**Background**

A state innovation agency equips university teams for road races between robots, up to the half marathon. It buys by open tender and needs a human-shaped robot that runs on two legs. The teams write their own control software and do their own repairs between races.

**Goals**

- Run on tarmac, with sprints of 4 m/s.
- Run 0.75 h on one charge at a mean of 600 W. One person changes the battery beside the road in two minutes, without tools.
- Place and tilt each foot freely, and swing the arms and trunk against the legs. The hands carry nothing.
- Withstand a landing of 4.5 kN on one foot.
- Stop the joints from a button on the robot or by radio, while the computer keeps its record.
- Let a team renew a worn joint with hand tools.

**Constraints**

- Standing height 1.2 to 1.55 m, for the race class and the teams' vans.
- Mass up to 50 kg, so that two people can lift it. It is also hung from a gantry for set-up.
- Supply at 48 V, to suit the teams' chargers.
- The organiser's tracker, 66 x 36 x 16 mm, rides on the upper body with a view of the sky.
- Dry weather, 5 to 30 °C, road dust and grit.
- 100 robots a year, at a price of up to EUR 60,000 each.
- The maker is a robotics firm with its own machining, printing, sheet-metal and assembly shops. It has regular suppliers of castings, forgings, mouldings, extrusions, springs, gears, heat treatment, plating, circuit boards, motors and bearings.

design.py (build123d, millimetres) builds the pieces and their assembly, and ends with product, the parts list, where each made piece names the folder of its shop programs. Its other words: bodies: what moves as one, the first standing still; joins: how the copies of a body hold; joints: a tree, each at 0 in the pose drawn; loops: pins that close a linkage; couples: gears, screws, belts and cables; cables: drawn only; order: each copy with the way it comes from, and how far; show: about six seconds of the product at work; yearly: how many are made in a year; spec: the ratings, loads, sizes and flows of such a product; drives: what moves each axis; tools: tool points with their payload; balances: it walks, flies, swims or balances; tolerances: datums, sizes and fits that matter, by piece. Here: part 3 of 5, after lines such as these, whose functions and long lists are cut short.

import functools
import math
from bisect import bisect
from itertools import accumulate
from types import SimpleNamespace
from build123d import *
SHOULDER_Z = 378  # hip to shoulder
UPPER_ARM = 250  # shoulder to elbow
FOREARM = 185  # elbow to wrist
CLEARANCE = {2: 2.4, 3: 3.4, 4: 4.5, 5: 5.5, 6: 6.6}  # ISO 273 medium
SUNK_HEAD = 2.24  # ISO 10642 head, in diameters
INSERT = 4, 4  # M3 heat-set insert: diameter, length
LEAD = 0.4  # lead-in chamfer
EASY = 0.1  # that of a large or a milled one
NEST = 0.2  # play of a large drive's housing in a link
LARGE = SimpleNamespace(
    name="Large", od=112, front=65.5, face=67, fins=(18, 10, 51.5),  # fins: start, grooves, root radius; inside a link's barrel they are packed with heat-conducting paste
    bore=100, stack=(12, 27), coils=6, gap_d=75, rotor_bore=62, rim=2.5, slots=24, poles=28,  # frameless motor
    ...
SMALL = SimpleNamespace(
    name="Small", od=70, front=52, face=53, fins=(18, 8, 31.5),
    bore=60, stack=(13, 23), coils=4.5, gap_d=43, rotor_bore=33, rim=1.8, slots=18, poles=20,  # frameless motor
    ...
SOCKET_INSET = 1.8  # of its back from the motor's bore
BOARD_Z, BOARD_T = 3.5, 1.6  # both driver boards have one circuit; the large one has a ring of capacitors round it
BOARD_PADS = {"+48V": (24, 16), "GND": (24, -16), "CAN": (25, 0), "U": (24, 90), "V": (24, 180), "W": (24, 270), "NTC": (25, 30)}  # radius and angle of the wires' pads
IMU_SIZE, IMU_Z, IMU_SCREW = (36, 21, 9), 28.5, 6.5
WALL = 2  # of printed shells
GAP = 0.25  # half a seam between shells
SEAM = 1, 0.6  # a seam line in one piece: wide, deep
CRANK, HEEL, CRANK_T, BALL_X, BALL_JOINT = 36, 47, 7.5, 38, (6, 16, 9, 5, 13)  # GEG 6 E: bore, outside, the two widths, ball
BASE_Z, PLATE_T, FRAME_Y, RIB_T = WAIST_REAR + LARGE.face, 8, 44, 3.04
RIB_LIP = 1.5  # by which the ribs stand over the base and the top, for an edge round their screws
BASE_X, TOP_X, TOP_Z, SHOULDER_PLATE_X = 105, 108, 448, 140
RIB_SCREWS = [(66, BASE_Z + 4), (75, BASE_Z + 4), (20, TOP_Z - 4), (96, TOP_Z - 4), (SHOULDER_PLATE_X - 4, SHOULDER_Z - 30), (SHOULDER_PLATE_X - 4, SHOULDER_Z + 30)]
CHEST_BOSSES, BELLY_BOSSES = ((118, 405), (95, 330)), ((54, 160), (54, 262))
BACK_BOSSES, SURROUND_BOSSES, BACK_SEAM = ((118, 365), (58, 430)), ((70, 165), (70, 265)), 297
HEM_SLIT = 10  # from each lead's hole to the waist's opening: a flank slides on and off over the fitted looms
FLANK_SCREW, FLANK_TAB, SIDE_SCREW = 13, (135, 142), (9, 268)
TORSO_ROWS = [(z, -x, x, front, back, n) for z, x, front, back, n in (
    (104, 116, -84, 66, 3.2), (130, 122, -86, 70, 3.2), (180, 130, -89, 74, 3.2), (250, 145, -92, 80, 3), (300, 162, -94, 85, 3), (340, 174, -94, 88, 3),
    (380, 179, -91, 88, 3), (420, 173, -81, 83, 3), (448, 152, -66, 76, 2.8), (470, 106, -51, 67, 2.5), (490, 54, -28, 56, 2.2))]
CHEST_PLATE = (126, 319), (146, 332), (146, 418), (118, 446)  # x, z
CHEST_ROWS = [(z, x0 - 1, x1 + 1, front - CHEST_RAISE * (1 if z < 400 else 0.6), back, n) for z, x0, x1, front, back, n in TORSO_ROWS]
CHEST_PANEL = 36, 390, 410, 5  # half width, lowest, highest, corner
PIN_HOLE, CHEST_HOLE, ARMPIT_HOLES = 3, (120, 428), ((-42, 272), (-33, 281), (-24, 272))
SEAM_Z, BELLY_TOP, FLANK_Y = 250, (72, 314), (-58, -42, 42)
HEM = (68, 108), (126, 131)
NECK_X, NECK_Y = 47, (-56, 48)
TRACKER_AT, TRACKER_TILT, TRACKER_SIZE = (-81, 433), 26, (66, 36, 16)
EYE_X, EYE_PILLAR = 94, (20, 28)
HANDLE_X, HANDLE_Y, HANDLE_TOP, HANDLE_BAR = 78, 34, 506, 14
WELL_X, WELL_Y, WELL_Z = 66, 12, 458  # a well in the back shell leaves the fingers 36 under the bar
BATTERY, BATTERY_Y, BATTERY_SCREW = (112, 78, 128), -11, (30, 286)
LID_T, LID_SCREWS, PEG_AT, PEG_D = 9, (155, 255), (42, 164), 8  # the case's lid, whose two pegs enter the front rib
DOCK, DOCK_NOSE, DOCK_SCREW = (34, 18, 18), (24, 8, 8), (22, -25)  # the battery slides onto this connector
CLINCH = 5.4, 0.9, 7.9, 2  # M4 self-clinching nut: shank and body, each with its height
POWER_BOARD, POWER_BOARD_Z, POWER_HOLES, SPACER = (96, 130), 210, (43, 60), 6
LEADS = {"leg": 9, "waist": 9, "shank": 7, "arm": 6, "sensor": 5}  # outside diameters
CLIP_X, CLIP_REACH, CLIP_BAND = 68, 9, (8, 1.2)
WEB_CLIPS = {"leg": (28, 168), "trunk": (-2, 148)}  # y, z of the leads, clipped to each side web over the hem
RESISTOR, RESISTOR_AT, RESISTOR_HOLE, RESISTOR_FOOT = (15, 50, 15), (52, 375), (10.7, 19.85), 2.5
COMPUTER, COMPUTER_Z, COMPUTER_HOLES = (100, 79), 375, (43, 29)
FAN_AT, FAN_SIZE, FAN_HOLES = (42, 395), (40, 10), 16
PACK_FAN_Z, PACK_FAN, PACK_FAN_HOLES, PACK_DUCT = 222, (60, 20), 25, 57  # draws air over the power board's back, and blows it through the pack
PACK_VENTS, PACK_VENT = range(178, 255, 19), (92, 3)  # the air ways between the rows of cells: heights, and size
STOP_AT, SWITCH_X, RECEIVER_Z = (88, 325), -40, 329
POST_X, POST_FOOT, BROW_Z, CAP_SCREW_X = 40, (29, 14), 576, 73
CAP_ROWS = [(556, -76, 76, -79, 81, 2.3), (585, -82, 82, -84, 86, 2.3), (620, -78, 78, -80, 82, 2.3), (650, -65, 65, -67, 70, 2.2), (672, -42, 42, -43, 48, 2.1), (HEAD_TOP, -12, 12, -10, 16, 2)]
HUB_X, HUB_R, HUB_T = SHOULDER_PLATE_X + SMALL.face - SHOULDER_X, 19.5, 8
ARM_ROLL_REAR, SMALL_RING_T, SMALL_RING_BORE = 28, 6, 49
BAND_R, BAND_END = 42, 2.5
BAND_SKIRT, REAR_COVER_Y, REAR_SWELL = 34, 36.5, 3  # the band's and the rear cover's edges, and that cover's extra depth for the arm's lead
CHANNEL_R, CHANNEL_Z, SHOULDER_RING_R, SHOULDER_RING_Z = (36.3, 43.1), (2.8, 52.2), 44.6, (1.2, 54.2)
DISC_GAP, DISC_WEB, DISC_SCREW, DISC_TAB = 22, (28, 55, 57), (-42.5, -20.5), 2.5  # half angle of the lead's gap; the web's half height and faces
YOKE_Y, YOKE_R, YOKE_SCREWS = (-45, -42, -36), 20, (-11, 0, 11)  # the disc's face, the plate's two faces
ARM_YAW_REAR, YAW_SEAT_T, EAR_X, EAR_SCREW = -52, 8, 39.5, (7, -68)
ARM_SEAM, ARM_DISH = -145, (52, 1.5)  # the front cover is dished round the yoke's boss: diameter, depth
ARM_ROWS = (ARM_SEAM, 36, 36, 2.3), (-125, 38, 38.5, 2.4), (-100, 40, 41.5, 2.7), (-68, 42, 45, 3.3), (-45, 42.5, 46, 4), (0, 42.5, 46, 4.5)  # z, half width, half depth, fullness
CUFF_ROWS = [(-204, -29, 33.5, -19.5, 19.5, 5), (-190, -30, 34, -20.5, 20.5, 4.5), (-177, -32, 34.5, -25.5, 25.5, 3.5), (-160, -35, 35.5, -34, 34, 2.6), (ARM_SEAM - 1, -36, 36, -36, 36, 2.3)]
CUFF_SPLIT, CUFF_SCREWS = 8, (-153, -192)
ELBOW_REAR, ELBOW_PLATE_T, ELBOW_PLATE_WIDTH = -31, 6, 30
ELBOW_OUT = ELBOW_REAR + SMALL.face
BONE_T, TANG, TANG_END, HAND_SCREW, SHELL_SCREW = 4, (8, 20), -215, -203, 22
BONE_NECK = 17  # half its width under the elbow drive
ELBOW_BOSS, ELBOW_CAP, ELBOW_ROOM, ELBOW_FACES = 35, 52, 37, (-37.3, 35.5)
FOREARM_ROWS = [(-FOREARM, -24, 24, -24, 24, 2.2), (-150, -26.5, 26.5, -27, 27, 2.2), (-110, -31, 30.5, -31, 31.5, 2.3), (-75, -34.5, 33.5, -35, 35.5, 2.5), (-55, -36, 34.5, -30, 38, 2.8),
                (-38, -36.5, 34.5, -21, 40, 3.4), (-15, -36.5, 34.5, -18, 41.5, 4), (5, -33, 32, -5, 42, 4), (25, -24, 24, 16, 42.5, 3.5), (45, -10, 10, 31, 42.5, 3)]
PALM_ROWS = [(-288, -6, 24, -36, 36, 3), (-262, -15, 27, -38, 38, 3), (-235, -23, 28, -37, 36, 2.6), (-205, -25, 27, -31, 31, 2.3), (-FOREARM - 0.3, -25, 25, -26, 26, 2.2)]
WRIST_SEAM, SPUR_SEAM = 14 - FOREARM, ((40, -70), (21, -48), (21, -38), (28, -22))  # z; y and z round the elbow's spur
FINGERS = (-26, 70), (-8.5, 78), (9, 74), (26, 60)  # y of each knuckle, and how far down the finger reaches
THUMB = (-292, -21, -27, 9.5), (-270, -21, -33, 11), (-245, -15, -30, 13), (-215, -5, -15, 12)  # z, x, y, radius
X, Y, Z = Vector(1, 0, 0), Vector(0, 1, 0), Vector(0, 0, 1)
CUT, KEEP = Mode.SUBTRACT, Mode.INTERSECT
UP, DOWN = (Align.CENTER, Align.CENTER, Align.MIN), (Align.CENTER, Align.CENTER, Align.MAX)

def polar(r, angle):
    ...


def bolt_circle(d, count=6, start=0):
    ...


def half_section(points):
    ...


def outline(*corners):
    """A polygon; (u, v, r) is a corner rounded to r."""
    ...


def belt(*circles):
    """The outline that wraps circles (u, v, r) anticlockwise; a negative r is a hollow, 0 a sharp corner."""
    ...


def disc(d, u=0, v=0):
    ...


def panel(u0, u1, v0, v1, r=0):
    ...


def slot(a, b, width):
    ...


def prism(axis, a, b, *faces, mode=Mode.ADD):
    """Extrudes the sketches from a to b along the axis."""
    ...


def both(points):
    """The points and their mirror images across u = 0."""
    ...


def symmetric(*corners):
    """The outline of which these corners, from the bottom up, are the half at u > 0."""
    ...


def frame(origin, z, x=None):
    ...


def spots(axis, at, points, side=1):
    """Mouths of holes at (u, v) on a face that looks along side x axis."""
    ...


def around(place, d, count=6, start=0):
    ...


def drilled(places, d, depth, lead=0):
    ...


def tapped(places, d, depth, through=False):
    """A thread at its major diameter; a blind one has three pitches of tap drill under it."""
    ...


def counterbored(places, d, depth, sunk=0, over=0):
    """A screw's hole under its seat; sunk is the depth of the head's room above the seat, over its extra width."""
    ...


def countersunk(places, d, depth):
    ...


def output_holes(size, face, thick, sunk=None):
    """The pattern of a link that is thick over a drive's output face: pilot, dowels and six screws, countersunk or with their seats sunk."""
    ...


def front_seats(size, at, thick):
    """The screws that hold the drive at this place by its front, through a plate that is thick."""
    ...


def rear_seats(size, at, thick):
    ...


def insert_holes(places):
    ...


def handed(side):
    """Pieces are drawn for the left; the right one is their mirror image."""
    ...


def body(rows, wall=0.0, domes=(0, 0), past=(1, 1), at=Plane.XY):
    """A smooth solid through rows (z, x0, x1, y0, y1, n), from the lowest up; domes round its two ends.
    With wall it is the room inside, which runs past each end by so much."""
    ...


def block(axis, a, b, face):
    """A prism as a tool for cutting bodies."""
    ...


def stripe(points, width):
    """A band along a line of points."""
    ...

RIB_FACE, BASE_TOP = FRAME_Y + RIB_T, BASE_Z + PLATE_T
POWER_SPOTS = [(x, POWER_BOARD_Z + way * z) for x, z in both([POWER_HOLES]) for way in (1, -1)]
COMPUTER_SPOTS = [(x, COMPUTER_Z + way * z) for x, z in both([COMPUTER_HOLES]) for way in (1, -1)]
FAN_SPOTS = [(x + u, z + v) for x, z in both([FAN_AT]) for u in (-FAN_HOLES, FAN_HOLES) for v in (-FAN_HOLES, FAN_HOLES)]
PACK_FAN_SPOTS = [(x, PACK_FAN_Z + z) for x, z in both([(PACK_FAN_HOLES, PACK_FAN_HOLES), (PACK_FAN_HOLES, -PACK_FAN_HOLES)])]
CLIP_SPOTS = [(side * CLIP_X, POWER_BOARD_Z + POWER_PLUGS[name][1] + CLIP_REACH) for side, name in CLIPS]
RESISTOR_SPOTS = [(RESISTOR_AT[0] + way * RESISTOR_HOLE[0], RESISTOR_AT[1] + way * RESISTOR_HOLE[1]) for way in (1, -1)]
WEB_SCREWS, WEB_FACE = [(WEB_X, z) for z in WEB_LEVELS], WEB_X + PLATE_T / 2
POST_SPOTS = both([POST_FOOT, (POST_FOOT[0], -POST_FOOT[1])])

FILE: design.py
def rib_blank(front):
    """The front or the back rib as the laser cuts it, lying flat: x across, y up the torso."""
    face = symmetric((40, BASE_Z), (46, BASE_Z - RIB_LIP), (81, BASE_Z - RIB_LIP, 3), (81, 285, 30), (SHOULDER_PLATE_X + 1, 335, 10), (SHOULDER_PLATE_X + 1, 420, 10), (TOP_X + 2, TOP_Z + RIB_LIP, 6))
    face -= [disc(CLEARANCE[4] - 0.2, *p) for p in both(RIB_SCREWS + WEB_SCREWS)] + [outline((s * 70, 340, 8), (s * 108, 345, 8), (s * 108, 392, 8), (s * 92, 430, 8), (s * 70, 430, 8)) for s in (1, -1)]
    if front:
        return face - [panel(-32, 32, 142, 188, 10), disc(PACK_DUCT, 0, PACK_FAN_Z), panel(-64, 64, 278, 316, 10), panel(-33, 33, 342, 432, 10)] - [disc(CLEARANCE[3], *p) for p in both(CHEST_BOSSES + BELLY_BOSSES)] - [disc(PEG_D + 0.4, *p) for p in both([PEG_AT])]
    return face - [panel(-60, 60, 100, 276, 4), panel(-56, 56, 298, 364, 10)] - [disc(38, *p) for p in both([FAN_AT])] - [disc(8, *p) for p in both(CHEST_BOSSES)] - [disc(CLINCH[0], *p) for p in both([BATTERY_SCREW])]


def rib_taps(front):
    return [(3, p) for p in (POWER_SPOTS + COMPUTER_SPOTS + CLIP_SPOTS + RESISTOR_SPOTS + PACK_FAN_SPOTS if front else FAN_SPOTS + both(BACK_BOSSES + SURROUND_BOSSES))]


def make_rib(front):
    with BuildPart() as rib:
        prism(Z, 0, RIB_T, rib_blank(front))
        for d, p in rib_taps(front):
            tapped(spots(Z, RIB_T, [p]), d, RIB_T, through=True)
    return rib.part


def eye_pillar_profile():
    d, long = EYE_PILLAR
    return [(3, 0), (d / 2, 0, LEAD), (d / 2, long, LEAD), (3, long)]


def make_eye_pillar():
    with BuildPart() as pillar:
        revolve(half_section(eye_pillar_profile()), Axis.Z)
    return pillar.part


def make_handle():
    half, y = HANDLE_BAR / 2, HANDLE_Y
    with BuildPart() as handle:
        prism(Y, y - half, y + half, symmetric((HANDLE_X + half, TOP_Z), (HANDLE_X + half, HANDLE_TOP, 8)) - panel(half - HANDLE_X, HANDLE_X - half, 0, HANDLE_TOP - 12, 8.5))
        chamfer(handle.faces().filter_by(Axis.Y).edges(), 1.5)
        counterbored(spots(Z, TOP_Z + 18, both([(HANDLE_X, y)])), 5, 18, HANDLE_TOP - TOP_Z - 18)
    return handle.part


CASE_X, CASE_TOP, LID_Y = BATTERY[0] / 2 + 0.5, BASE_TOP + WALL + BATTERY[2] + 0.5, BATTERY_Y - 0.5 - LID_T  # the room inside, and the lid's face
LID_SEATS = [seat for way in (1, -1) for seat in spots(X, way * (CASE_X + WALL), [(LID_Y + LID_T / 2, z) for z in LID_SCREWS], way)]


def dock_room():
    return block(Y, LID_Y - 1, BATTERY_Y, panel(-DOCK[0] / 2 - 2, DOCK[0] / 2 + 2, BASE_TOP - 5, BASE_TOP + DOCK[2] + 1, 1))


def pack_vents(more=0, low=0):
    wide, high = PACK_VENT
    return [slot(((high - wide) / 2, z - low), ((wide - high) / 2, z - low), high + more) for z in PACK_VENTS]


def make_battery_case():
    """A sleeve round the pack, whose cooling air leaves by its back. It slides in from behind, on the base and between the back rib's legs."""
    (x, z), half, back, roof = BATTERY_SCREW, CASE_X + WALL, BATTERY_Y + BATTERY[1] + 0.5, CASE_TOP + 3
    with BuildPart() as case:
        prism(X, -half, half, outline((LID_Y, BASE_TOP), (back + WALL, BASE_TOP, 1.5), (back + WALL, roof, 1.5), (RIB_FACE + 4, roof, 4), (RIB_FACE + 4, z + 8), (RIB_FACE, z + 8), (RIB_FACE, roof), (LID_Y, roof)))
        prism(Y, LID_Y, back, panel(-CASE_X, CASE_X, BASE_TOP + WALL, CASE_TOP), mode=CUT)
        add(dock_room(), mode=CUT)
        prism(Y, back, back + WALL, *pack_vents(2), mode=CUT)
        for s in (1, -1):
            prism(X, s * 38, s * 46, outline((back, 196), (back + 17, 202, 3), (back + 17, 218, 3), (back, 224)))
        prism(X, -38, 38, panel(back + 11, back + 17, 203, 217, 2.5))  # the grip
        drilled(spots(Y, RIB_FACE + 4, both([(x, z)])), CLEARANCE[4], 4)
        countersunk(LID_SEATS, 3, WALL)
    return case.part


def make_battery_lid():
    """Shuts the pack in. Its pegs hold the case's foot in the front rib, so that the dock's contacts carry no weight."""
    x, low, high, back = CASE_X - NEST, BASE_TOP + WALL, CASE_TOP - NEST, LID_Y + LID_T
    with BuildPart() as lid:
        prism(Y, LID_Y, back, panel(-x, x, low, high, 1))
        prism(Y, LID_Y + WALL, back, panel(8 - x, x - 8, PEG_AT[1] + 10, high - 4, 4), mode=CUT)  # spreads the fan's air over the pack
        prism(Y, PACK_FAN[1] - FRAME_Y + 0.5, LID_Y, disc(PACK_DUCT + 2 * WALL, 0, PACK_FAN_Z))
        prism(Y, -FRAME_Y, back, disc(PACK_DUCT, 0, PACK_FAN_Z), mode=CUT)
        add(dock_room(), mode=CUT)
        for u, z in both([PEG_AT]):
            root = -FRAME_Y - LID_Y
            revolve(frame((u, -FRAME_Y, z), -Y) * half_section([(0, root), (8, root), (6, -GAP), (PEG_D / 2, -GAP), (PEG_D / 2, RIB_T + 2, 2), (0, RIB_T + 2)]), Axis((u, 0, z), Y))
        insert_holes([seat * Pos(0, 0, -WALL - NEST) for seat in LID_SEATS])
    return lid.part


# ================================================================ torso shells
TRACKER_PLACE = Pos(0, *TRACKER_AT) * Rot(90 - TRACKER_TILT, 0, 0)


def back_seats(bosses):
    return spots(Y, RIB_FACE + 3, both(bosses))


def above_hem(lift):
    (x0, z0), (x1, z1) = HEM
    return block(Y, -150, 150, symmetric((x0, z0 + lift), (2 * x1 - x0, 2 * z1 - z0 + lift), (200, 200), (200, 520)))


def above_seam(lift):
    x, z = BELLY_TOP
    return block(Y, -150, 150, outline(*[(u, v + lift) for u, v in ((200, 520), (-200, 520), (-200, SEAM_Z), (-138, SEAM_Z), (-x, z), (x, z), (138, SEAM_Z), (200, SEAM_Z))]))


def flank_zone(more, way=1):
    low, front, back = FLANK_Y
    return block(X, way * 62, way * 200, outline((low - 22 - more, 90), (back + more, 90), (back + more, SEAM_Z + more), (front - more, SEAM_Z + more), (low - more, 140, 25), (low - 22 - more, 122)))


@functools.cache
def torso_skin():
    """The whole shell, with its raised chest plate and its bosses; chest, belly, back and flanks are cut from it."""
    plate = symmetric(*[(*p, 14) for p in CHEST_PLATE])
    pad = TRACKER_PLACE * block(Z, -12, 0, panel(-TRACKER_SIZE[0] / 2, TRACKER_SIZE[0] / 2, -TRACKER_SIZE[1] / 2, TRACKER_SIZE[1] / 2, 8))
    outer = (body(TORSO_ROWS) & above_hem(0)).solid().fuse((body(CHEST_ROWS) & block(Y, -150, -30, plate)).solid()).fuse(pad, *[block(Y, STOP_AT[0] - 6, STOP_AT[0], disc(30, x, STOP_AT[1])) for x in (0, SWITCH_X)])
    room = (body(TORSO_ROWS, WALL, past=(1, -1.6)) & above_hem(WALL + 0.1)).solid().fuse((body(CHEST_ROWS, WALL) & block(Y, -150, -32, Face(plate.outer_wire().offset_2d(-WALL - 1)))).solid())
    bosses = [block(Y, -150, -RIB_FACE, disc(9, *p)) for p in both(CHEST_BOSSES + BELLY_BOSSES)] + [block(Y, RIB_FACE, 150, disc(11, *p)) for p in both(BACK_BOSSES + SURROUND_BOSSES)]
    for way in (1, -1):
        bosses += [block(X, way * BASE_X, way * 150, disc(10, y, BASE_Z + PLATE_T / 2)) for y in (FLANK_SCREW, -FLANK_SCREW)]
        bosses += [block(X, way * FLANK_TAB[1], way * 170, disc(11, *p)) for p in both([SIDE_SCREW])]
    openings = [block(Z, TOP_Z, 520, neck_outline(0)), *[block(Z, TOP_Z, 520, disc(EYE_PILLAR[0] + 1, x, 0)) for x in (EYE_X, -EYE_X)], block(X, -200, 200, disc(2 * SHOULDER_RING_R + 1, 0, SHOULDER_Z))]
    return outer.cut(room.cut(*bosses)).cut(*openings)


def neck_outline(inset):
    return panel(inset - NECK_X, NECK_X - inset, NECK_Y[0] + inset, NECK_Y[1] - inset, 40 - inset)


def side_seats(y):
    return [seat for way in (1, -1) for seat in spots(X, way * (FLANK_TAB[1] + 3.5), [(y, SIDE_SCREW[1])], way)]


def make_chest_shell():
    (x, low, high, r), (wide, deep) = CHEST_PANEL, SEAM
    panel_seam = block(Y, -150, -60, panel(-x, x, low, high, r) - panel(wide - x, x - wide, low + wide, high - wide, r - wide))
    with BuildPart() as chest:
        add(torso_skin() & above_seam(GAP))
        prism(Y, -GAP, 150, panel(-200, 200, 0, 520), mode=CUT)
        insert_holes(spots(Y, -RIB_FACE, both(CHEST_BOSSES)))
        add(panel_seam.cut(body(CHEST_ROWS, deep)), mode=CUT)
        prism(Y, -150, 0, *[disc(PIN_HOLE, *p) for p in both([CHEST_HOLE])], mode=CUT)
        prism(X, -200, 200, *[disc(PIN_HOLE, *p) for p in ARMPIT_HOLES], mode=CUT)
        counterbored(side_seats(-SIDE_SCREW[0]), 3, 3.5, 15)
    return chest.part


def make_belly_shell():
    with BuildPart() as belly:
        add(torso_skin() & block(Y, -150, -30, panel(-200, 200, 0, 330)))
        add(above_hem(4 + GAP), mode=KEEP)
        add([above_seam(-GAP), flank_zone(GAP, 1), flank_zone(GAP, -1)], mode=CUT)
        insert_holes(spots(Y, -RIB_FACE, both(BELLY_BOSSES)))
    return belly.part


def make_battery_surround():
    back, top = FLANK_Y[2] + GAP, BACK_SEAM - GAP
    with BuildPart() as shell:
        add(torso_skin() & block(X, -200, 200, outline((back, 90), (150, 90), (150, top), (GAP, top), (GAP, SEAM_Z + GAP), (back, SEAM_Z + GAP))))
        add(above_hem(4 + GAP), mode=KEEP)
        prism(Y, RIB_FACE, 150, panel(-60.5, 60.5, BASE_TOP - 2, top + 10, 5), mode=CUT)  # the battery's way
        counterbored(back_seats(SURROUND_BOSSES), 3, 3, 50, 0.5)
        counterbored(side_seats(SIDE_SCREW[0]), 3, 3.5, 15)
    return shell.part


def make_back_shell():
    (y, z), well = STOP_AT, lambda wall: block(X, -WELL_X - wall, WELL_X + wall, panel(WELL_Y - wall, 150, WELL_Z - wall, 540, 8 + wall))
    with BuildPart() as shell:
        add(torso_skin() & block(X, -200, 200, panel(GAP, 150, BACK_SEAM + GAP, 520)))
        add((body(TORSO_ROWS, WALL / 2, past=(1, -0.8)) & well(WALL)).cut(block(Z, TOP_Z, 520, neck_outline(0))))
        add(well(0), mode=CUT)
        prism(Y, RIB_FACE, 150, disc(16.2, 0, z), disc(16.2, SWITCH_X, z), mode=CUT)  # the stop button and the power switch
        prism(Y, RIB_FACE, y - WALL, disc(25, 0, z), disc(25, SWITCH_X, z), mode=CUT)
        prism(Y, RIB_FACE, 150, *[slot((x - 17, v + 7 * k), (x + 17, v + 7 * k), 3.5) for x, v in both([FAN_AT]) for k in range(-2, 3)], mode=CUT)  # air for the fans
        prism(Z, TOP_Z, 520, *[panel(x - 8, x + 8, HANDLE_Y - 8, HANDLE_Y + 8, 2) for x in (HANDLE_X, -HANDLE_X)], mode=CUT)
        counterbored(back_seats(BACK_BOSSES), 3, 3, 50, 1)
        drilled(back_seats(BACK_BOSSES), 4, 3)
    return shell.part


FLANK_SEATS = spots(X, BASE_X + 3, both([(FLANK_SCREW, BASE_Z + PLATE_T / 2)]))
HEM_HOLES = {"leg": (100, WEB_CLIPS["leg"][0]), "trunk": (87, WEB_CLIPS["trunk"][0])}
GROMMET = LEADS["leg"], 20, 24, 2  # bore, hole, flange, wall: it is split, and goes round its lead once the flank is on
HEM_SLOPE = (HEM[1][1] - HEM[0][1]) / (HEM[1][0] - HEM[0][0])
GROMMET_PLACES = {name: frame((x, y, HEM[0][1] + HEM_SLOPE * (x - HEM[0][0])), (HEM_SLOPE, 0, -1), Y) for name, (x, y) in HEM_HOLES.items()}


def make_flank(side):
    """The dark side panel, with its half of the hem under the torso."""
    inner, outer = FLANK_TAB
    zone = flank_zone(-GAP).fuse(block(Z, 90, 160, panel(-200, 200, -140, 140)).cut(above_hem(4 - GAP)))
    with BuildPart() as flank:
        add(torso_skin() & block(X, GAP, 200, panel(-150, 150, 90, 260)))
        add(zone, mode=KEEP)
        prism(Y, -17, 17, outline((inner, 225), (inner + 3, 225), (outer + 1.5, SEAM_Z - 1), (outer, SEAM_Z - 1), (outer, SIDE_SCREW[1] + 7), (inner, SIDE_SCREW[1] + 7)))
        prism(Z, 90, BASE_Z - 1, disc(LARGE.od + 5), mode=CUT)
        drilled([place * Pos(0, 0, 1) for place in GROMMET_PLACES.values()], GROMMET[1], 4)
        prism(Z, 90, BASE_Z - 1, *[panel(0, x, y - HEM_SLIT / 2, y + HEM_SLIT / 2) for x, y in HEM_HOLES.values()], mode=CUT)
        insert_holes(spots(X, outer, both([SIDE_SCREW])))
        counterbored(FLANK_SEATS, 3, 3, 25)
        handed(side)
    return flank.part


# ================================================================ head
CAP_SEATS = [seat for way in (1, -1) for seat in spots(X, way * (CAP_SCREW_X + 3.5), [(0, BROW_Z)], way)]


def make_neck_collar():
    with BuildPart() as collar:
        prism(Z, TOP_Z, 492, neck_outline(2 * GAP))
        prism(Z, TOP_Z + WALL, 492, neck_outline(2 * GAP + 1.5), mode=CUT)
        prism(X, -60, 60, outline((-60, 461), (-20, 484), (WELL_Y, 489), (WELL_Y, WELL_Z, 8), (60, WELL_Z), (60, 500), (-60, 500)), mode=CUT)
        prism(X, -60, 60, *[panel(s * (FRAME_Y - GAP), s * (RIB_FACE + 1), TOP_Z, TOP_Z + WALL) for s in (1, -1)], mode=CUT)  # for the ribs' edges
        drilled(spots(Z, TOP_Z + WALL, POST_SPOTS), CLEARANCE[4], WALL)
    return collar.part


def make_head_frame():
    """Two posts, the chin's hoop between them, and the brow bar that carries the cap."""
    foot = TOP_Z + WALL
    with BuildPart() as head:
        for x in (POST_X, -POST_X):
            prism(Z, foot, foot + 4, panel(x * 0.58, x * 1.1, -19, 19, 5))
            prism(X, x - 3.8, x + 3.8, outline((-11, foot + 2), (11, foot + 2), (7, 480, 40), (7, 530, 40), (12, BROW_Z), (-14, BROW_Z), (-7, 530, 40), (-7, 480, 40)))
        prism(Z, BROW_Z - 5, BROW_Z + 5, panel(-CAP_SCREW_X, CAP_SCREW_X, -7, 7, 2))
        with BuildSketch(Plane((0, -3, 556), X, (0, -0.7, 0.7)).offset(-4)):
            Ellipse(POST_X + 3, 62)
            Ellipse(POST_X - 2, 56, mode=CUT)
            Rectangle(100, 70, align=(Align.CENTER, Align.MIN), mode=CUT)
        extrude(amount=8)
        drilled(spots(Z, foot + 4, POST_SPOTS), CLEARANCE[4], 4)
        insert_holes([seat * Pos(0, 0, -3.5) for seat in CAP_SEATS])
    return head.part


def make_head_cap():
    pads = [block(X, way * CAP_SCREW_X, way * 100, panel(-9, 9, BROW_Z - 8, BROW_Z + 8, 2)) for way in (1, -1)]
    with BuildPart() as cap:
        add(body(CAP_ROWS).cut(body(CAP_ROWS, 1.6, past=(1, -2)).cut(*pads)))
        prism(Y, -100, 0, outline((-26, 555), (26, 555), (0, 569, 12)), mode=CUT)  # the parting over the face
        counterbored(CAP_SEATS, 3, 3.5, 8)
    return cap.part


# ================================================================ shoulder and upper arm
SHOULDER_OUTPUT = frame((HUB_X, 0, 0), X, Y)
ARM_ROLL_DRIVE, ARM_ROLL_OUTPUT = frame((0, ARM_ROLL_REAR, 0), -Y, -X), frame((0, ARM_ROLL_REAR - SMALL.face, 0), -Y, X)
ARM_YAW_DRIVE, ARM_YAW_OUTPUT = frame((0, 0, ARM_YAW_REAR), -Z, Y), frame((0, 0, ARM_YAW_REAR - SMALL.face), -Z, X)
ELBOW_DRIVE, ELBOW_OUTPUT = frame((ELBOW_REAR, 0, 0), X, (0, *polar(1, 150))), frame((ELBOW_OUT, 0, -UPPER_ARM), X, Z)
ARM_RING = ARM_ROLL_REAR - SMALL.front - SMALL_RING_T
YOKE_THICK = ARM_ROLL_REAR - SMALL.face - YOKE_Y[0]
YOKE_SPOTS = [(x, ARM_YAW_REAR + YAW_SEAT_T / 2) for x in YOKE_SCREWS]
CUFF_SEATS = spots(X, ELBOW_OUT + ELBOW_PLATE_T + 2.5, [(0, z) for z in CUFF_SCREWS])
DISC_SEATS = [seat for way in (1, -1) for seat in spots(Z, way * (HUB_R + DISC_TAB), [DISC_SCREW], way)]


def make_shoulder_ring():
    """Closes the torso round the pitch drive, on whose front it is screwed; its pad takes the arm's knocks. x points down the torso."""
    (inner, outer), (low, high), floor, lip = CHANNEL_R, SHOULDER_RING_Z, CHANNEL_Z[0], SMALL.front + BAND_END
    r, bore, plug, lead = SHOULDER_RING_R, (SMALL.od + NEST) / 2, SMALL.head[0] / 2 + 0.5, LEADS["arm"] / 2 + 0.5
    with BuildPart() as ring:
        prism(Y, -40, 40, outline((30, 37), (42, 35), (92, 19.5), (92, 26.5), (42, 44), (30, 45)))
        prism(Z, 0, lip, belt((20, 0, 33), (62, 0, 28)) - disc(outer + r), mode=KEEP)
        revolve(half_section([(bore, low, 0.6), (r, low, 0.6), (r, high, 1), (outer, high), (outer, floor), (inner, floor), (inner, lip), (26, lip), (26, SMALL.front), (bore, SMALL.front)]), Axis.Z)
        prism(Z, 0, SMALL.lug[3] + 3.5, panel(0, 2 * r, -plug, plug), mode=CUT)  # over the plug
        prism(Z, floor, floor + 8, panel(0, 2 * r, -34, 34) - disc(inner + outer), mode=CUT)  # where the lead swings from the plug into the channel
        prism(Z, 0, lip, panel(0, (inner + outer) / 2, -lead, lead), mode=CUT)  # the loom passes the bore with its plugs, and this slit into the channel
        countersunk(front_seats(SMALL, Pos(), BAND_END), SMALL.mount, BAND_END)
    return ring.part


def bracket_plate(more=0.0):
    r, y = HUB_R + more, ARM_RING - more
    return outline((y, -r, 5), (r, -r, r), (r, r, r), (y, r, 5))


def make_shoulder_disc():
    """Shuts the ring's channel and turns with the arm; the lead lies on it, and comes out by the upper gap. Turned over, it serves the other arm."""
    rear, (half, back, face), (x, y) = HUB_X - SMALL.face, DISC_WEB, DISC_SCREW
    rim, bore, web = disc(2 * CHANNEL_R[1] - 0.8), disc(2 * CHANNEL_R[0] + 0.8), panel(-50, 50, -half, half)
    gaps = [outline((0, 0), polar(60, a - DISC_GAP), polar(60, a + DISC_GAP)) for a in (90, 270)]
    with BuildPart() as part:
        prism(X, rear + CHANNEL_Z[1], rear + SHOULDER_RING_Z[1], *(rim - bore - gaps).faces())
        prism(X, rear + SHOULDER_RING_Z[1], rear + back, *((rim - bore) & web).faces())
        prism(X, rear + back, rear + face, (rim & web) - bracket_plate(NEST))
        for way in (1, -1):
            prism(Z, way * HUB_R, way * (HUB_R + DISC_TAB), outline((rear + back, y - 3.3), (x + 3.5, y - 3.3, 2), (x + 3.5, y + 5, 2), (rear + back, y + 14)))
        drilled(DISC_SEATS, CLEARANCE[3], DISC_TAB)
    return part.part


def make_shoulder_bracket():
    """From the pitch drive's output to the roll drive's front."""
    neck, inner = HUB_X + 3, HUB_X + HUB_T
    with BuildPart() as bracket:
        prism(X, HUB_X, neck, disc(2 * HUB_R))
        prism(X, neck, inner, bracket_plate())
        prism(Y, ARM_RING, -17, panel(inner, -SMALL.od / 2 - 1, -HUB_R, HUB_R))
        prism(Y, ARM_RING, ARM_RING + SMALL_RING_T, belt((0, 0, SMALL.od / 2), (inner, HUB_R + 10, -10), (inner - 2, HUB_R, 0), (inner - 2, -HUB_R, 0), (inner, -HUB_R - 10, -10)) - disc(SMALL_RING_BORE))
        output_holes(SMALL, SHOULDER_OUTPUT, HUB_T, 0)
        countersunk(front_seats(SMALL, ARM_ROLL_DRIVE, SMALL_RING_T), SMALL.mount, SMALL_RING_T)
        tapped([seat * Pos(0, 0, -DISC_TAB) for seat in DISC_SEATS], 3, 6.5)
    return bracket.part


def make_shoulder_band():
    """The dark band over the roll drive; it slides on from behind."""
    end = ARM_ROLL_REAR + BAND_END
    with BuildPart() as band:
        prism(Y, ARM_RING, BAND_SKIRT, disc(2 * BAND_R))
        prism(Y, ARM_RING, ARM_ROLL_REAR, disc(2 * (BAND_R - WALL)), panel(-50, -20, -26, 26), mode=CUT)
        prism(Y, end, BAND_SKIRT, disc(2 * (BAND_R - WALL)), mode=CUT)
        prism(Y, ARM_RING, BAND_SKIRT, disc(50), panel(-50, -20, -11, 11), panel(-50, -33, -26, 26), mode=CUT)  # the leads' way
        countersunk(rear_seats(SMALL, ARM_ROLL_DRIVE, BAND_END), SMALL.mount, BAND_END)
    return band.part


def make_arm_yoke():
    """On the roll drive's output; its round boss shows through the front cover."""
    face, front, back = YOKE_Y
    with BuildPart() as yoke:
        prism(Y, front, back, outline((-YOKE_R, ARM_YAW_REAR, 1), (YOKE_R, ARM_YAW_REAR, 1), (YOKE_R, YOKE_R, YOKE_R), (-YOKE_R, YOKE_R, YOKE_R)))
        prism(Y, face, face + YOKE_THICK, disc(2 * HUB_R))
        output_holes(SMALL, ARM_ROLL_OUTPUT, YOKE_THICK, 7)
        countersunk(spots(Y, front, YOKE_SPOTS, -1), 4, back - front)
    return yoke.part


def make_arm_seat():
    """Carries the yaw drive under it; the covers are screwed to its ears."""
    top, r, (y, z), front = ARM_YAW_REAR + YAW_SEAT_T, SMALL.od / 2 + 1.5, EAR_SCREW, YOKE_Y[2]
    with BuildPart() as seat:
        prism(Z, ARM_YAW_REAR, top, belt((22, front, 2), (EAR_X - 1, -y - 5, 1), (EAR_X - 1, y + 5, 1), (0, 0, r), (1 - EAR_X, y + 5, 1), (1 - EAR_X, -y - 5, 1), (-22, front, 2)) - disc(46))
        prism(Z, ARM_YAW_REAR, top, panel(-YOKE_R - EASY / 2, YOKE_R + EASY / 2, -50, front), mode=CUT)  # locates the yoke
        for way in (1, -1):
            prism(Z, z - 5, ARM_YAW_REAR, panel(way * (SMALL.od / 2 + 0.05), way * EAR_X, -y - 5, y + 5))
            tapped(spots(X, way * EAR_X, both([EAR_SCREW]), way), 3, 5, through=True)
        drilled(rear_seats(SMALL, ARM_YAW_DRIVE, YAW_SEAT_T), CLEARANCE[SMALL.mount], YAW_SEAT_T)
        tapped(spots(Y, front, YOKE_SPOTS, -1), 4, 7.5)
    return seat.part


def arm_body(wall, swell):
    """The upper arm's cover, or the room in it: a taper, closed by a round head about the roll axis."""
    _, r, deep, n = ARM_ROWS[-1]
    rows = [(z - (wall and z == ARM_SEAM), a - wall, b - wall + swell * min((z - ARM_SEAM) / 45, 1), m) for z, a, b, m in ARM_ROWS]
    for angle in (15, 30, 45, 60, 72, 83):
        a, z = polar(r - wall, angle)
        rows.append((z, a, deep + swell - wall - 10 * (1 - a / (r - wall)), n))
    return body([(z, -a, a, -b, b, m) for z, a, b, m in rows])


def ear_seats(way):
    return [seat for side in (1, -1) for seat in spots(X, side * (EAR_X + 2.3), [(way * EAR_SCREW[0], EAR_SCREW[1])], side)]


def make_arm_cover(way):
    """The front (way = -1) or the rear half of the upper arm's cover; both arms share them."""
    (y, z), top, swell = EAR_SCREW, ARM_YAW_REAR + YAW_SEAT_T, REAR_SWELL * (way > 0)
    room = arm_body(WALL, swell).cut(*[block(X, s * 30, s * 50, panel(-y - 6, y + 6, z - 6, z + 6)) for s in (1, -1)])
    with BuildPart() as cover:
        add(arm_body(0, swell).cut(room))
        prism(X, -50, 50, outline((way * GAP, -200), (way * 60, -200), (way * 60, 60), (edge := ARM_RING - 0.6 if way < 0 else REAR_COVER_Y, 60), (edge, top - 0.5, 4), (way * GAP, top - 0.5)), mode=KEEP)
        prism(Z, z - 7, top, panel(-EAR_X, EAR_X, -y - 7, y + 7), mode=CUT)
        countersunk(ear_seats(way), 3, 2.3)
        drilled([seat * Pos(0, 0, 2) for seat in ear_seats(way)], SUNK_HEAD * 3, 2)
        if way < 0:
            prism(Y, -60, YOKE_Y[1], disc(2 * HUB_R + 1), mode=CUT)
            with Locations(frame((0, YOKE_Y[0], 0), -Y)):
                Cone(HUB_R, ARM_DISH[0] / 2, ARM_DISH[1], align=UP, mode=CUT)
    return cover.part


def make_elbow_bracket():
    """From the yaw drive's output down the outer side of the arm to the elbow drive's output."""
    top, outer, half = ARM_YAW_REAR - SMALL.face, ELBOW_OUT + ELBOW_PLATE_T, ELBOW_PLATE_WIDTH / 2
    waist = [(half + 30, top - 42, -30), (half + 30, 36 - UPPER_ARM, -30)]
    with BuildPart() as bracket:
        prism(Y, -HUB_R, HUB_R, outline((-HUB_R, top), (-HUB_R, top - HUB_T), (ELBOW_OUT, top - HUB_T, 5), (ELBOW_OUT, -UPPER_ARM - 30), (outer, -UPPER_ARM - 30), (outer, top)))
        prism(X, -HUB_R, outer, belt((HUB_R, top, 0), (-HUB_R, top, 0), (-HUB_R, top - 14, 0), *[(-y, z, r) for y, z, r in waist], (0, -UPPER_ARM, 19), *waist[::-1], (HUB_R, top - 14, 0)), mode=KEEP)
        prism(Z, top - HUB_T, top, panel(-HUB_R - 1, 0, -HUB_R - 1, HUB_R + 1) - disc(2 * HUB_R), mode=CUT)
        output_holes(SMALL, ARM_YAW_OUTPUT, HUB_T, 0)
        output_holes(SMALL, ELBOW_OUTPUT, ELBOW_PLATE_T)
        drilled([seat * Pos(0, 0, -2.5) for seat in CUFF_SEATS], CLEARANCE[3], ELBOW_PLATE_T)
    return bracket.part


def make_arm_cuff(way):
    """The outer (way = 1) or the inner half of the cover that turns with the elbow; two screws clamp the bracket between them."""
    outer = ELBOW_OUT + ELBOW_PLATE_T
    room = body(CUFF_ROWS, 1.6).cut(*[block(X, -50, 50, disc(8, 0, z)) for z in CUFF_SCREWS])
    with BuildPart() as cuff:
        add(body(CUFF_ROWS).cut(room))
        prism(Z, -UPPER_ARM, ARM_SEAM, panel(ELBOW_OUT, outer, -ELBOW_PLATE_WIDTH / 2 - 0.4, ELBOW_PLATE_WIDTH / 2 + 0.4), mode=CUT)
        inner = panel(-50, CUFF_SPLIT + way * GAP, -50, 50) + panel(0, ELBOW_OUT + 1, -5, 5)
        prism(Z, -UPPER_ARM, ARM_SEAM, inner, mode=CUT if way > 0 else KEEP)
        if way > 0:
            counterbored(CUFF_SEATS, 3, 2.5, 8)
        else:
            insert_holes(spots(X, ELBOW_OUT, [(0, z) for z in CUFF_SCREWS]))
    return cuff.part

# ================================================================ forearm and hand
SHELL_SEATS = spots(X, ELBOW_FACES[0], both([(SHELL_SCREW, 0)]), -1)
HAND_SEAT = frame((-TANG[0] / 2 - 3, 0, HAND_SCREW), -X)


def make_forearm_bone():
    """Holds the elbow drive by its rear, and ends in the hand's tang."""
    inner, (thick, wide), r = ELBOW_REAR - BONE_T, TANG, ELBOW_ROOM - 0.5
    side = [(BONE_NECK + 10, -44, -10), (wide / 2 + 30, -100, -30), (wide / 2 - 2, TANG_END + 2, 2)]
    with BuildPart() as bone:
        prism(Y, -r, r, outline((inner, r), (inner, -42, 10), (-thick / 2, -95, 30), (-thick / 2, TANG_END), (thick / 2, TANG_END), (thick / 2, -88, 30), (ELBOW_REAR, -38.5, 8.5), (ELBOW_REAR, r)))
        prism(X, inner, thick / 2, belt((0, 0, r), *[(-y, z, c) for y, z, c in side], *side[::-1]), mode=KEEP)
        prism(X, inner, thick / 2, slot((0, -108), (0, -172), 11), disc(30), mode=CUT)
        countersunk(rear_seats(SMALL, ELBOW_DRIVE, BONE_T), SMALL.mount, BONE_T)
        tapped(spots(X, inner, both([(SHELL_SCREW, 0)]), -1), 3, BONE_T, through=True)
        tapped([HAND_SEAT * Pos(0, 0, -3)], 4, thick, through=True)
    return bone.part


def make_forearm_shell(side):
    """Slides on from the wrist: two cheeks either side of the elbow drive, and a spur behind it."""
    (inner, outer), r, (thick, wide) = ELBOW_FACES, ELBOW_ROOM, TANG
    left, right, cap = ELBOW_REAR - BONE_T, ELBOW_OUT + ELBOW_PLATE_T + 0.6, ELBOW_CAP / 2
    with BuildPart() as shell:
        add(body(FOREARM_ROWS).cut(body(FOREARM_ROWS[:7], WALL, past=(-3, 0))))
        for seam in (block(Z, WRIST_SEAM, WRIST_SEAM + SEAM[0], disc(80)), block(X, -SEAM[0] / 2, SEAM[0] / 2, panel(-50, 50, WRIST_SEAM + 2, SPUR_SEAM[0][1])),
                     block(X, -50, 50, stripe(SPUR_SEAM, SEAM[0]))):  # grooves in one shell
            add(seam.cut(body(FOREARM_ROWS[:8], SEAM[1])), mode=CUT)
        prism(X, inner, left, belt((0, 0, r + 1.5), (0, -42, 18)))
        revolve(frame((0, 0, 0), X) * half_section([(0, right), (ELBOW_BOSS, right), (ELBOW_BOSS, outer, 2.5), (cap + 1.5, outer), (cap + 1.5, outer - 1), (cap, outer - 1), (cap, outer + 0.8, 0.8), (0, outer + 0.8)]), Axis.X)
        prism(X, left, right, disc(2 * r) + outline((0, 0), (r, 0), (r, 60), (-60, 60), (-60, -30), (-34, -60), (-20, -47), (-11, -34)), mode=CUT)  # clears the cuff when the elbow is fully bent
        prism(X, left, 0, symmetric((BONE_NECK, -52), (BONE_NECK + 3, -38), (BONE_NECK + 12, -24)), mode=CUT)  # for the bone's neck
        prism(Z, -FOREARM, 10 - FOREARM, panel(-thick / 2 - GAP, thick / 2 + GAP, -wide / 2 - GAP, wide / 2 + GAP), mode=CUT)
        countersunk(SHELL_SEATS, 3, left - inner)
        handed(side)
    return shell.part


def limb(points):
    """A finger through (z, x, y, radius), from its tip up."""
    return body([(z, x - 1.15 * r, x + 1.15 * r, y - r, y + r, 2.2) for z, x, y, r in points], domes=(8, 0))


def make_hand(side):
    """A gloved hand, half closed, with its palm toward the body."""
    (thick, wide), knuckles = TANG, PALM_ROWS[1][0]
    fingers = [limb([(knuckles - long, -9, 0.72 * y, 8.3), (knuckles - 0.68 * long, 3, 0.86 * y, 9.3), (knuckles - 0.35 * long, 11, 0.96 * y, 10.3), (knuckles + 8, 9, 0.92 * y, 10.5)]) for y, long in FINGERS]
    room = body(PALM_ROWS[1:], WALL + 0.5, past=(0, 1)).cut(block(Z, TANG_END - 2, -FOREARM - 3, panel(-40, 40, -wide / 2 - 2.5, wide / 2 + 2.5)))
    with BuildPart() as hand:
        add(body(PALM_ROWS, domes=(12, 0)))
        for finger in [*fingers, limb(THUMB)]:
            add(finger)
        add(room, mode=CUT)
        prism(Z, TANG_END - 5, -FOREARM, panel(-thick / 2, thick / 2 + GAP, -wide / 2 - GAP, wide / 2 + GAP), mode=CUT)
        counterbored([HAND_SEAT], 4, 3, 25)
        handed(side)
    return hand.part


# ================================================================ bought units
def make_set_screw(d, length):
    with BuildPart() as screw:
        revolve(half_section([(0, -length), (d / 2, -length, 0.12 * d), (d / 2, 0), (0, 0)]), Axis.Z)
        prism(Z, -0.39 * d, 0, outline(*bolt_circle(d / 2 / math.cos(math.pi / 6))), mode=CUT)
    return screw.part


def make_thumb_screw(d, length):
    with BuildPart() as screw:
        revolve(half_section([(0, -length), (d / 2, -length, 0.5), (d / 2, 0), (d, 0), (d, 6), (1.9 * d, 6, 0.4), (1.9 * d, 9.5, 0.4), (0, 9.5)]), Axis.Z)
    return screw.part


def make_grommet():
    bore, hole, flange, wall = GROMMET
    with BuildPart() as grommet:
        revolve(half_section([(bore / 2, -wall - 1.5), (flange / 2, -wall - 1.5, 1), (flange / 2, -wall), (hole / 2, -wall), (hole / 2, 0), (flange / 2, 0), (flange / 2, 1.5, 1), (bore / 2, 1.5)]), Axis.Z)
    return grommet.part


def make_insert():
    with BuildPart() as insert:
        prism(Z, -INSERT[1], 0, disc(INSERT[0]) - disc(3))
    return insert.part


def make_joint_ball():
    bore, _, wide, _, ball = BALL_JOINT
    with BuildPart() as inner:
        Sphere(ball / 2)
        prism(Z, -wide / 2, wide / 2, disc(2 * ball) - disc(bore), mode=KEEP)
    return inner.part


def make_joint_race():
    _, outside, _, wide, ball = BALL_JOINT
    with BuildPart() as race:
        Cylinder(outside / 2, wide)
        Sphere(ball / 2 + 0.03, mode=CUT)
    return race.part


def make_eye_bolt():
    """DIN 580 M6."""
    with BuildPart() as bolt:
        revolve(half_section([(0, -13), (3, -13, 0.6), (3, 0), (10, 0), (10, 2.7), (2.2, 6), (0, 6)]), Axis.Z)
        with Locations(Pos(0, 0, 18) * Rot(90, 0, 0)):
            Torus(14, 3.9)
    return bolt.part


def make_fan(side, deep, holes):
    hub, tip = side / 4 + 0.5, side / 2 - 2
    with BuildPart() as fan:
        prism(Z, 0, deep, panel(-side / 2, side / 2, -side / 2, side / 2, 3.4) - disc(side - 2.6))
        prism(Z, 0, deep - 0.5, disc(2 * hub))
        prism(Z, 0, 2, *[slot(polar(hub - 1.5, a), polar(tip, a), 3) for a in (30, 150, 270)])
        for k in range(7):
            with Locations(Rot(0, 0, 360 * k / 7) * Pos((hub + tip - 0.5) / 2, 0, 0.6 * deep) * Rot(38, 0, 0)):
                Box(tip - hub + 0.5, hub - 2, 0.8)
        drilled(around(Pos(0, 0, deep), 2 * holes * math.sqrt(2), 4, 45), 3.5, deep)
    return fan.part


def make_power_switch():
    """A flat latching button for a 16.2 hole."""
    with BuildPart() as button:
        revolve(half_section([(0, -28), (7.8, -28), (7.8, -9.5), (8, -9.5), (8, 0), (9, 0), (9, 2, 1), (6, 2), (6, 1.5), (0, 1.5)]), Axis.Z)
    return button.part


def make_stop_button():
    """Mushroom head on a body for a 16.2 hole, with two break contacts."""
    with BuildPart() as button:
        revolve(half_section([(0, -28), (7.8, -28), (7.8, -9.5), (8, -9.5), (8, 0), (10, 0), (10, 5, 1), (6.5, 5), (6.5, 13), (15, 13, 1), (15, 27, 6), (0, 27)]), Axis.Z)
    return button.part


def make_stop_nut():
    with BuildPart() as nut:
        prism(Z, -WALL - 4, -WALL, outline(*bolt_circle(22)) - disc(16))
    return nut.part


def make_unit(long, wide, high, r=2):
    """A sealed electronic unit."""
    with BuildPart() as unit:
        prism(Z, 0, high, panel(-long / 2, long / 2, -wide / 2, wide / 2, r))
        fillet(unit.edges().group_by(Axis.Z)[-1], r / 2)
    return unit.part


def dock_nose(low):
    wide, _, high = DOCK_NOSE
    return panel(-wide / 2, wide / 2, low + 4, low + 4 + high, 2.5)


def make_battery():
    """Its socket is low in the front face. The cells lie along y in open holders, with air between their rows."""
    front = -BATTERY[1] / 2
    with BuildPart() as battery:
        add(make_unit(*BATTERY, 4))
        prism(Y, front, front + DOCK_NOSE[1] + 1, dock_nose(0), mode=CUT)
        prism(Y, front, -front, *pack_vents(low=BASE_TOP + WALL), mode=CUT)
    return battery.part


def make_battery_dock():
    """Screwed to the base. Its nose floats, and has a lead-in for the play of the battery's case."""
    (wide, deep, high), (x, y), face = DOCK, DOCK_SCREW, BATTERY_Y - 0.5
    with BuildPart() as dock:
        prism(Y, face, face + DOCK_NOSE[1], dock_nose(WALL))
        chamfer(dock.edges().group_by(Axis.Y)[-1], 2)
        prism(Z, 0, high, panel(-wide / 2, wide / 2, face - deep, face, 1))
        prism(Z, 0, 4, slot((-x, y), (x, y), 8))
        drilled(spots(Z, 4, both([DOCK_SCREW])), CLEARANCE[3], 4)
    return dock.part


def make_shank_nut(d, shank, deep, outside, high):
    """A clinch nut or a solder nut."""
    with BuildPart() as nut:
        revolve(half_section([(d / 2, -deep), (shank / 2, -deep), (shank / 2, 0), (outside / 2, 0), (outside / 2, high), (d / 2, high)]), Axis.Z)
    return nut.part


def make_cable_clip(d):
    """The lead runs along x."""
    wide, thick = CLIP_BAND
    with BuildPart() as clip:
        prism(X, -wide / 2, wide / 2, disc(d + 2 * thick, 0, d / 2 + thick), panel(0, CLIP_REACH + 4, 0, 2 * thick))
        prism(X, -wide / 2, wide / 2, disc(d, 0, d / 2 + thick), mode=CUT)
        drilled([Pos(0, CLIP_REACH, 2 * thick)], CLEARANCE[3], 2 * thick)
    return clip.part


def make_brake_resistor():
    """In an aluminium case with two feet, and a solder tag at each end."""
    (wide, long, high), (x, y) = RESISTOR, RESISTOR_HOLE
    with BuildPart() as resistor:
        prism(Y, -long / 2, long / 2, symmetric((wide / 2, 0), (wide / 2, high, 3)))
        prism(Y, -long / 2 - 10, long / 2 + 10, disc(2.5, 0, high / 2))
        prism(Z, 0, RESISTOR_FOOT, *[panel(0, s * (x + 4), s * (2 * y - long / 2), s * long / 2) for s in (1, -1)])
        drilled(spots(Z, RESISTOR_FOOT, [(x, y), (-x, -y)]), 3.2, RESISTOR_FOOT)
    return resistor.part


def make_inertial_sensor():
    long, wide, high = IMU_SIZE
    with BuildPart() as sensor:
        add(make_unit(long, wide, high))
        counterbored(spots(Z, high - 3, both([(IMU_SCREW, 0)])), 3, high - 3, 3)
    return sensor.part


def make_computer():
    """A carrier board on four pillars, with its module, heat sink and a row of sockets."""
    (long, wide), holes = COMPUTER, [(x, way * y) for x, y in both([COMPUTER_HOLES]) for way in (1, -1)]
    with BuildPart() as computer:
        prism(Z, 0, 5, *[disc(6, *p) for p in holes])
        prism(Z, 5, 6.6, panel(-long / 2, long / 2, -wide / 2, wide / 2, 3))
        prism(Z, 6.6, 15, panel(-35, 35, -14, 31))
        prism(Z, 15, 30, *[panel(x - 0.8, x + 0.8, -14, 31) for x in range(-30, 31, 5)])
        prism(Z, 6.6, 19, *[panel(x - 7, x + 7, -wide / 2, -22) for x in (-27, -9, 9, 27)])
        drilled(spots(Z, 6.6, holes), CLEARANCE[3], 6.6)
    return computer.part


def make_power_board():
    (wide, high), (x, y) = POWER_BOARD, POWER_HOLES
    with BuildPart() as board:
        prism(Z, 0, BOARD_T, panel(-wide / 2, wide / 2, -high / 2, high / 2))
        drilled(spots(Z, BOARD_T, both([(x, y), (x, -y)])), 3.2, BOARD_T)
    return board.part


# ================================================================ where every copy stands
PLACED, BODIES, BOUGHT = {}, {}, {}
JOINS, JOINTS, COUPLES, DRIVES, CABLES, LOOPS = [], [], [], [], [], []
triple = lambda v: [round(c, 7) for c in v]
way = lambda place, direction: triple((place * Pos(direction)).position - place.position)
point = lambda place, p=(0, 0, 0): triple((place * Pos(*p)).position)


def put(piece, body, place):
    """Notes a copy of the piece on that body, and gives the copy's name."""
    PLACED.setdefault(piece, []).append(place)
    BODIES.setdefault(body, []).append(name := f"{piece}-{len(PLACED[piece])}")
    return name


def flip(side, place):
    """A left-hand place, or its mirror image for the right."""
    return frame(*[Vector(side * v[0], v[1], v[2]) for v in (point(place), way(place, Z), way(place, X))])


def step(copies, place, direction, travel):
    return {"put": [copies] if isinstance(copies, str) else copies, "from": way(place, direction), "travel": travel}


def first(*copies):
    return {"put": list(copies)}


def group(name, steps, place, direction, travel):
    return [{"group": name, "steps": steps}, step("@" + name, place, direction, travel)]


def screws(kind, d, length, body, seats, well=0):
    """Cap or countersunk screws at these seats, driven in one step; those in metal are set with thread lock."""
    piece = f"{kind} screw M{d}x{length}"
    BOUGHT[piece] = {"bought": f"{'ISO4762' if kind == 'Cap' else 'ISO10642'} M{d}x{length}"}
    return step([put(piece, body, seat) for seat in seats], seats[0], Z, length + well + 2)


def pressed(piece, body, places, into, join="press", travel=8):
    """Dowels, inserts or bearings, each pressed along its own z into a copy."""
    names = [put(piece, body, place) for place in places]
    JOINS.extend([name, into, join] for name in names)  # knurled inserts are pressed in hot, and melt their own seat
    return [step(name, place, Z, travel) for name, place in zip(names, places)]


def bearing(name, fixed, turning, place):
    return [put(name + " outer ring", fixed, place), put(name + " inner ring", turning, place)]


def hinge(name, parent, child, at, axis, **more):
    JOINTS.append({"name": name, "type": "hinge", "on": parent, "moves": child, "at": at, "axis": axis, **more})


def run(body, place, side, *points):
    """A stretch of a cable's way on one body, drawn for the left."""
    return [[body, point(place, (side * x, y, z))] for x, y, z in points]


def cable(d, colour, *stretches):
    CABLES.append({"d": d, "finish": colour + " rubber", "through": [spot for stretch in stretches for spot in stretch]})


def drive_wires(s, body, at):
    """From the socket and from the windings' thermistor into the board's holes."""
    top, back, coil = BOARD_Z + BOARD_T, s.bore / 2 - SOCKET_INSET, s.stack[0] - s.coils
    for net, d, colour in (("+48V", 2.6, "red"), ("GND", 2.6, "black"), ("CAN", 1.2, "yellow")):
        x, y = polar(*BOARD_PADS[net])
        way_ = [(back, y, 6.4)] if s is SMALL else [(29, y, 6.5), (38, y, 4.5), (44, y, 4.4), (back, y, 5)]
        cable(d, colour, run(body, at, 1, (x, y, top + d / 2), *way_))
    r, angle = BOARD_PADS["NTC"]
    way_ = [(r, top), (r + 0.5, coil)] if s is SMALL else [(r, top + 0.5), (28, 7), (33, 7.5), (s.gap_d / 2 + 1.3, 8)]
    cable(1, "white", run(body, at, 1, *[(*polar(u, angle), z) for u, z in way_]))
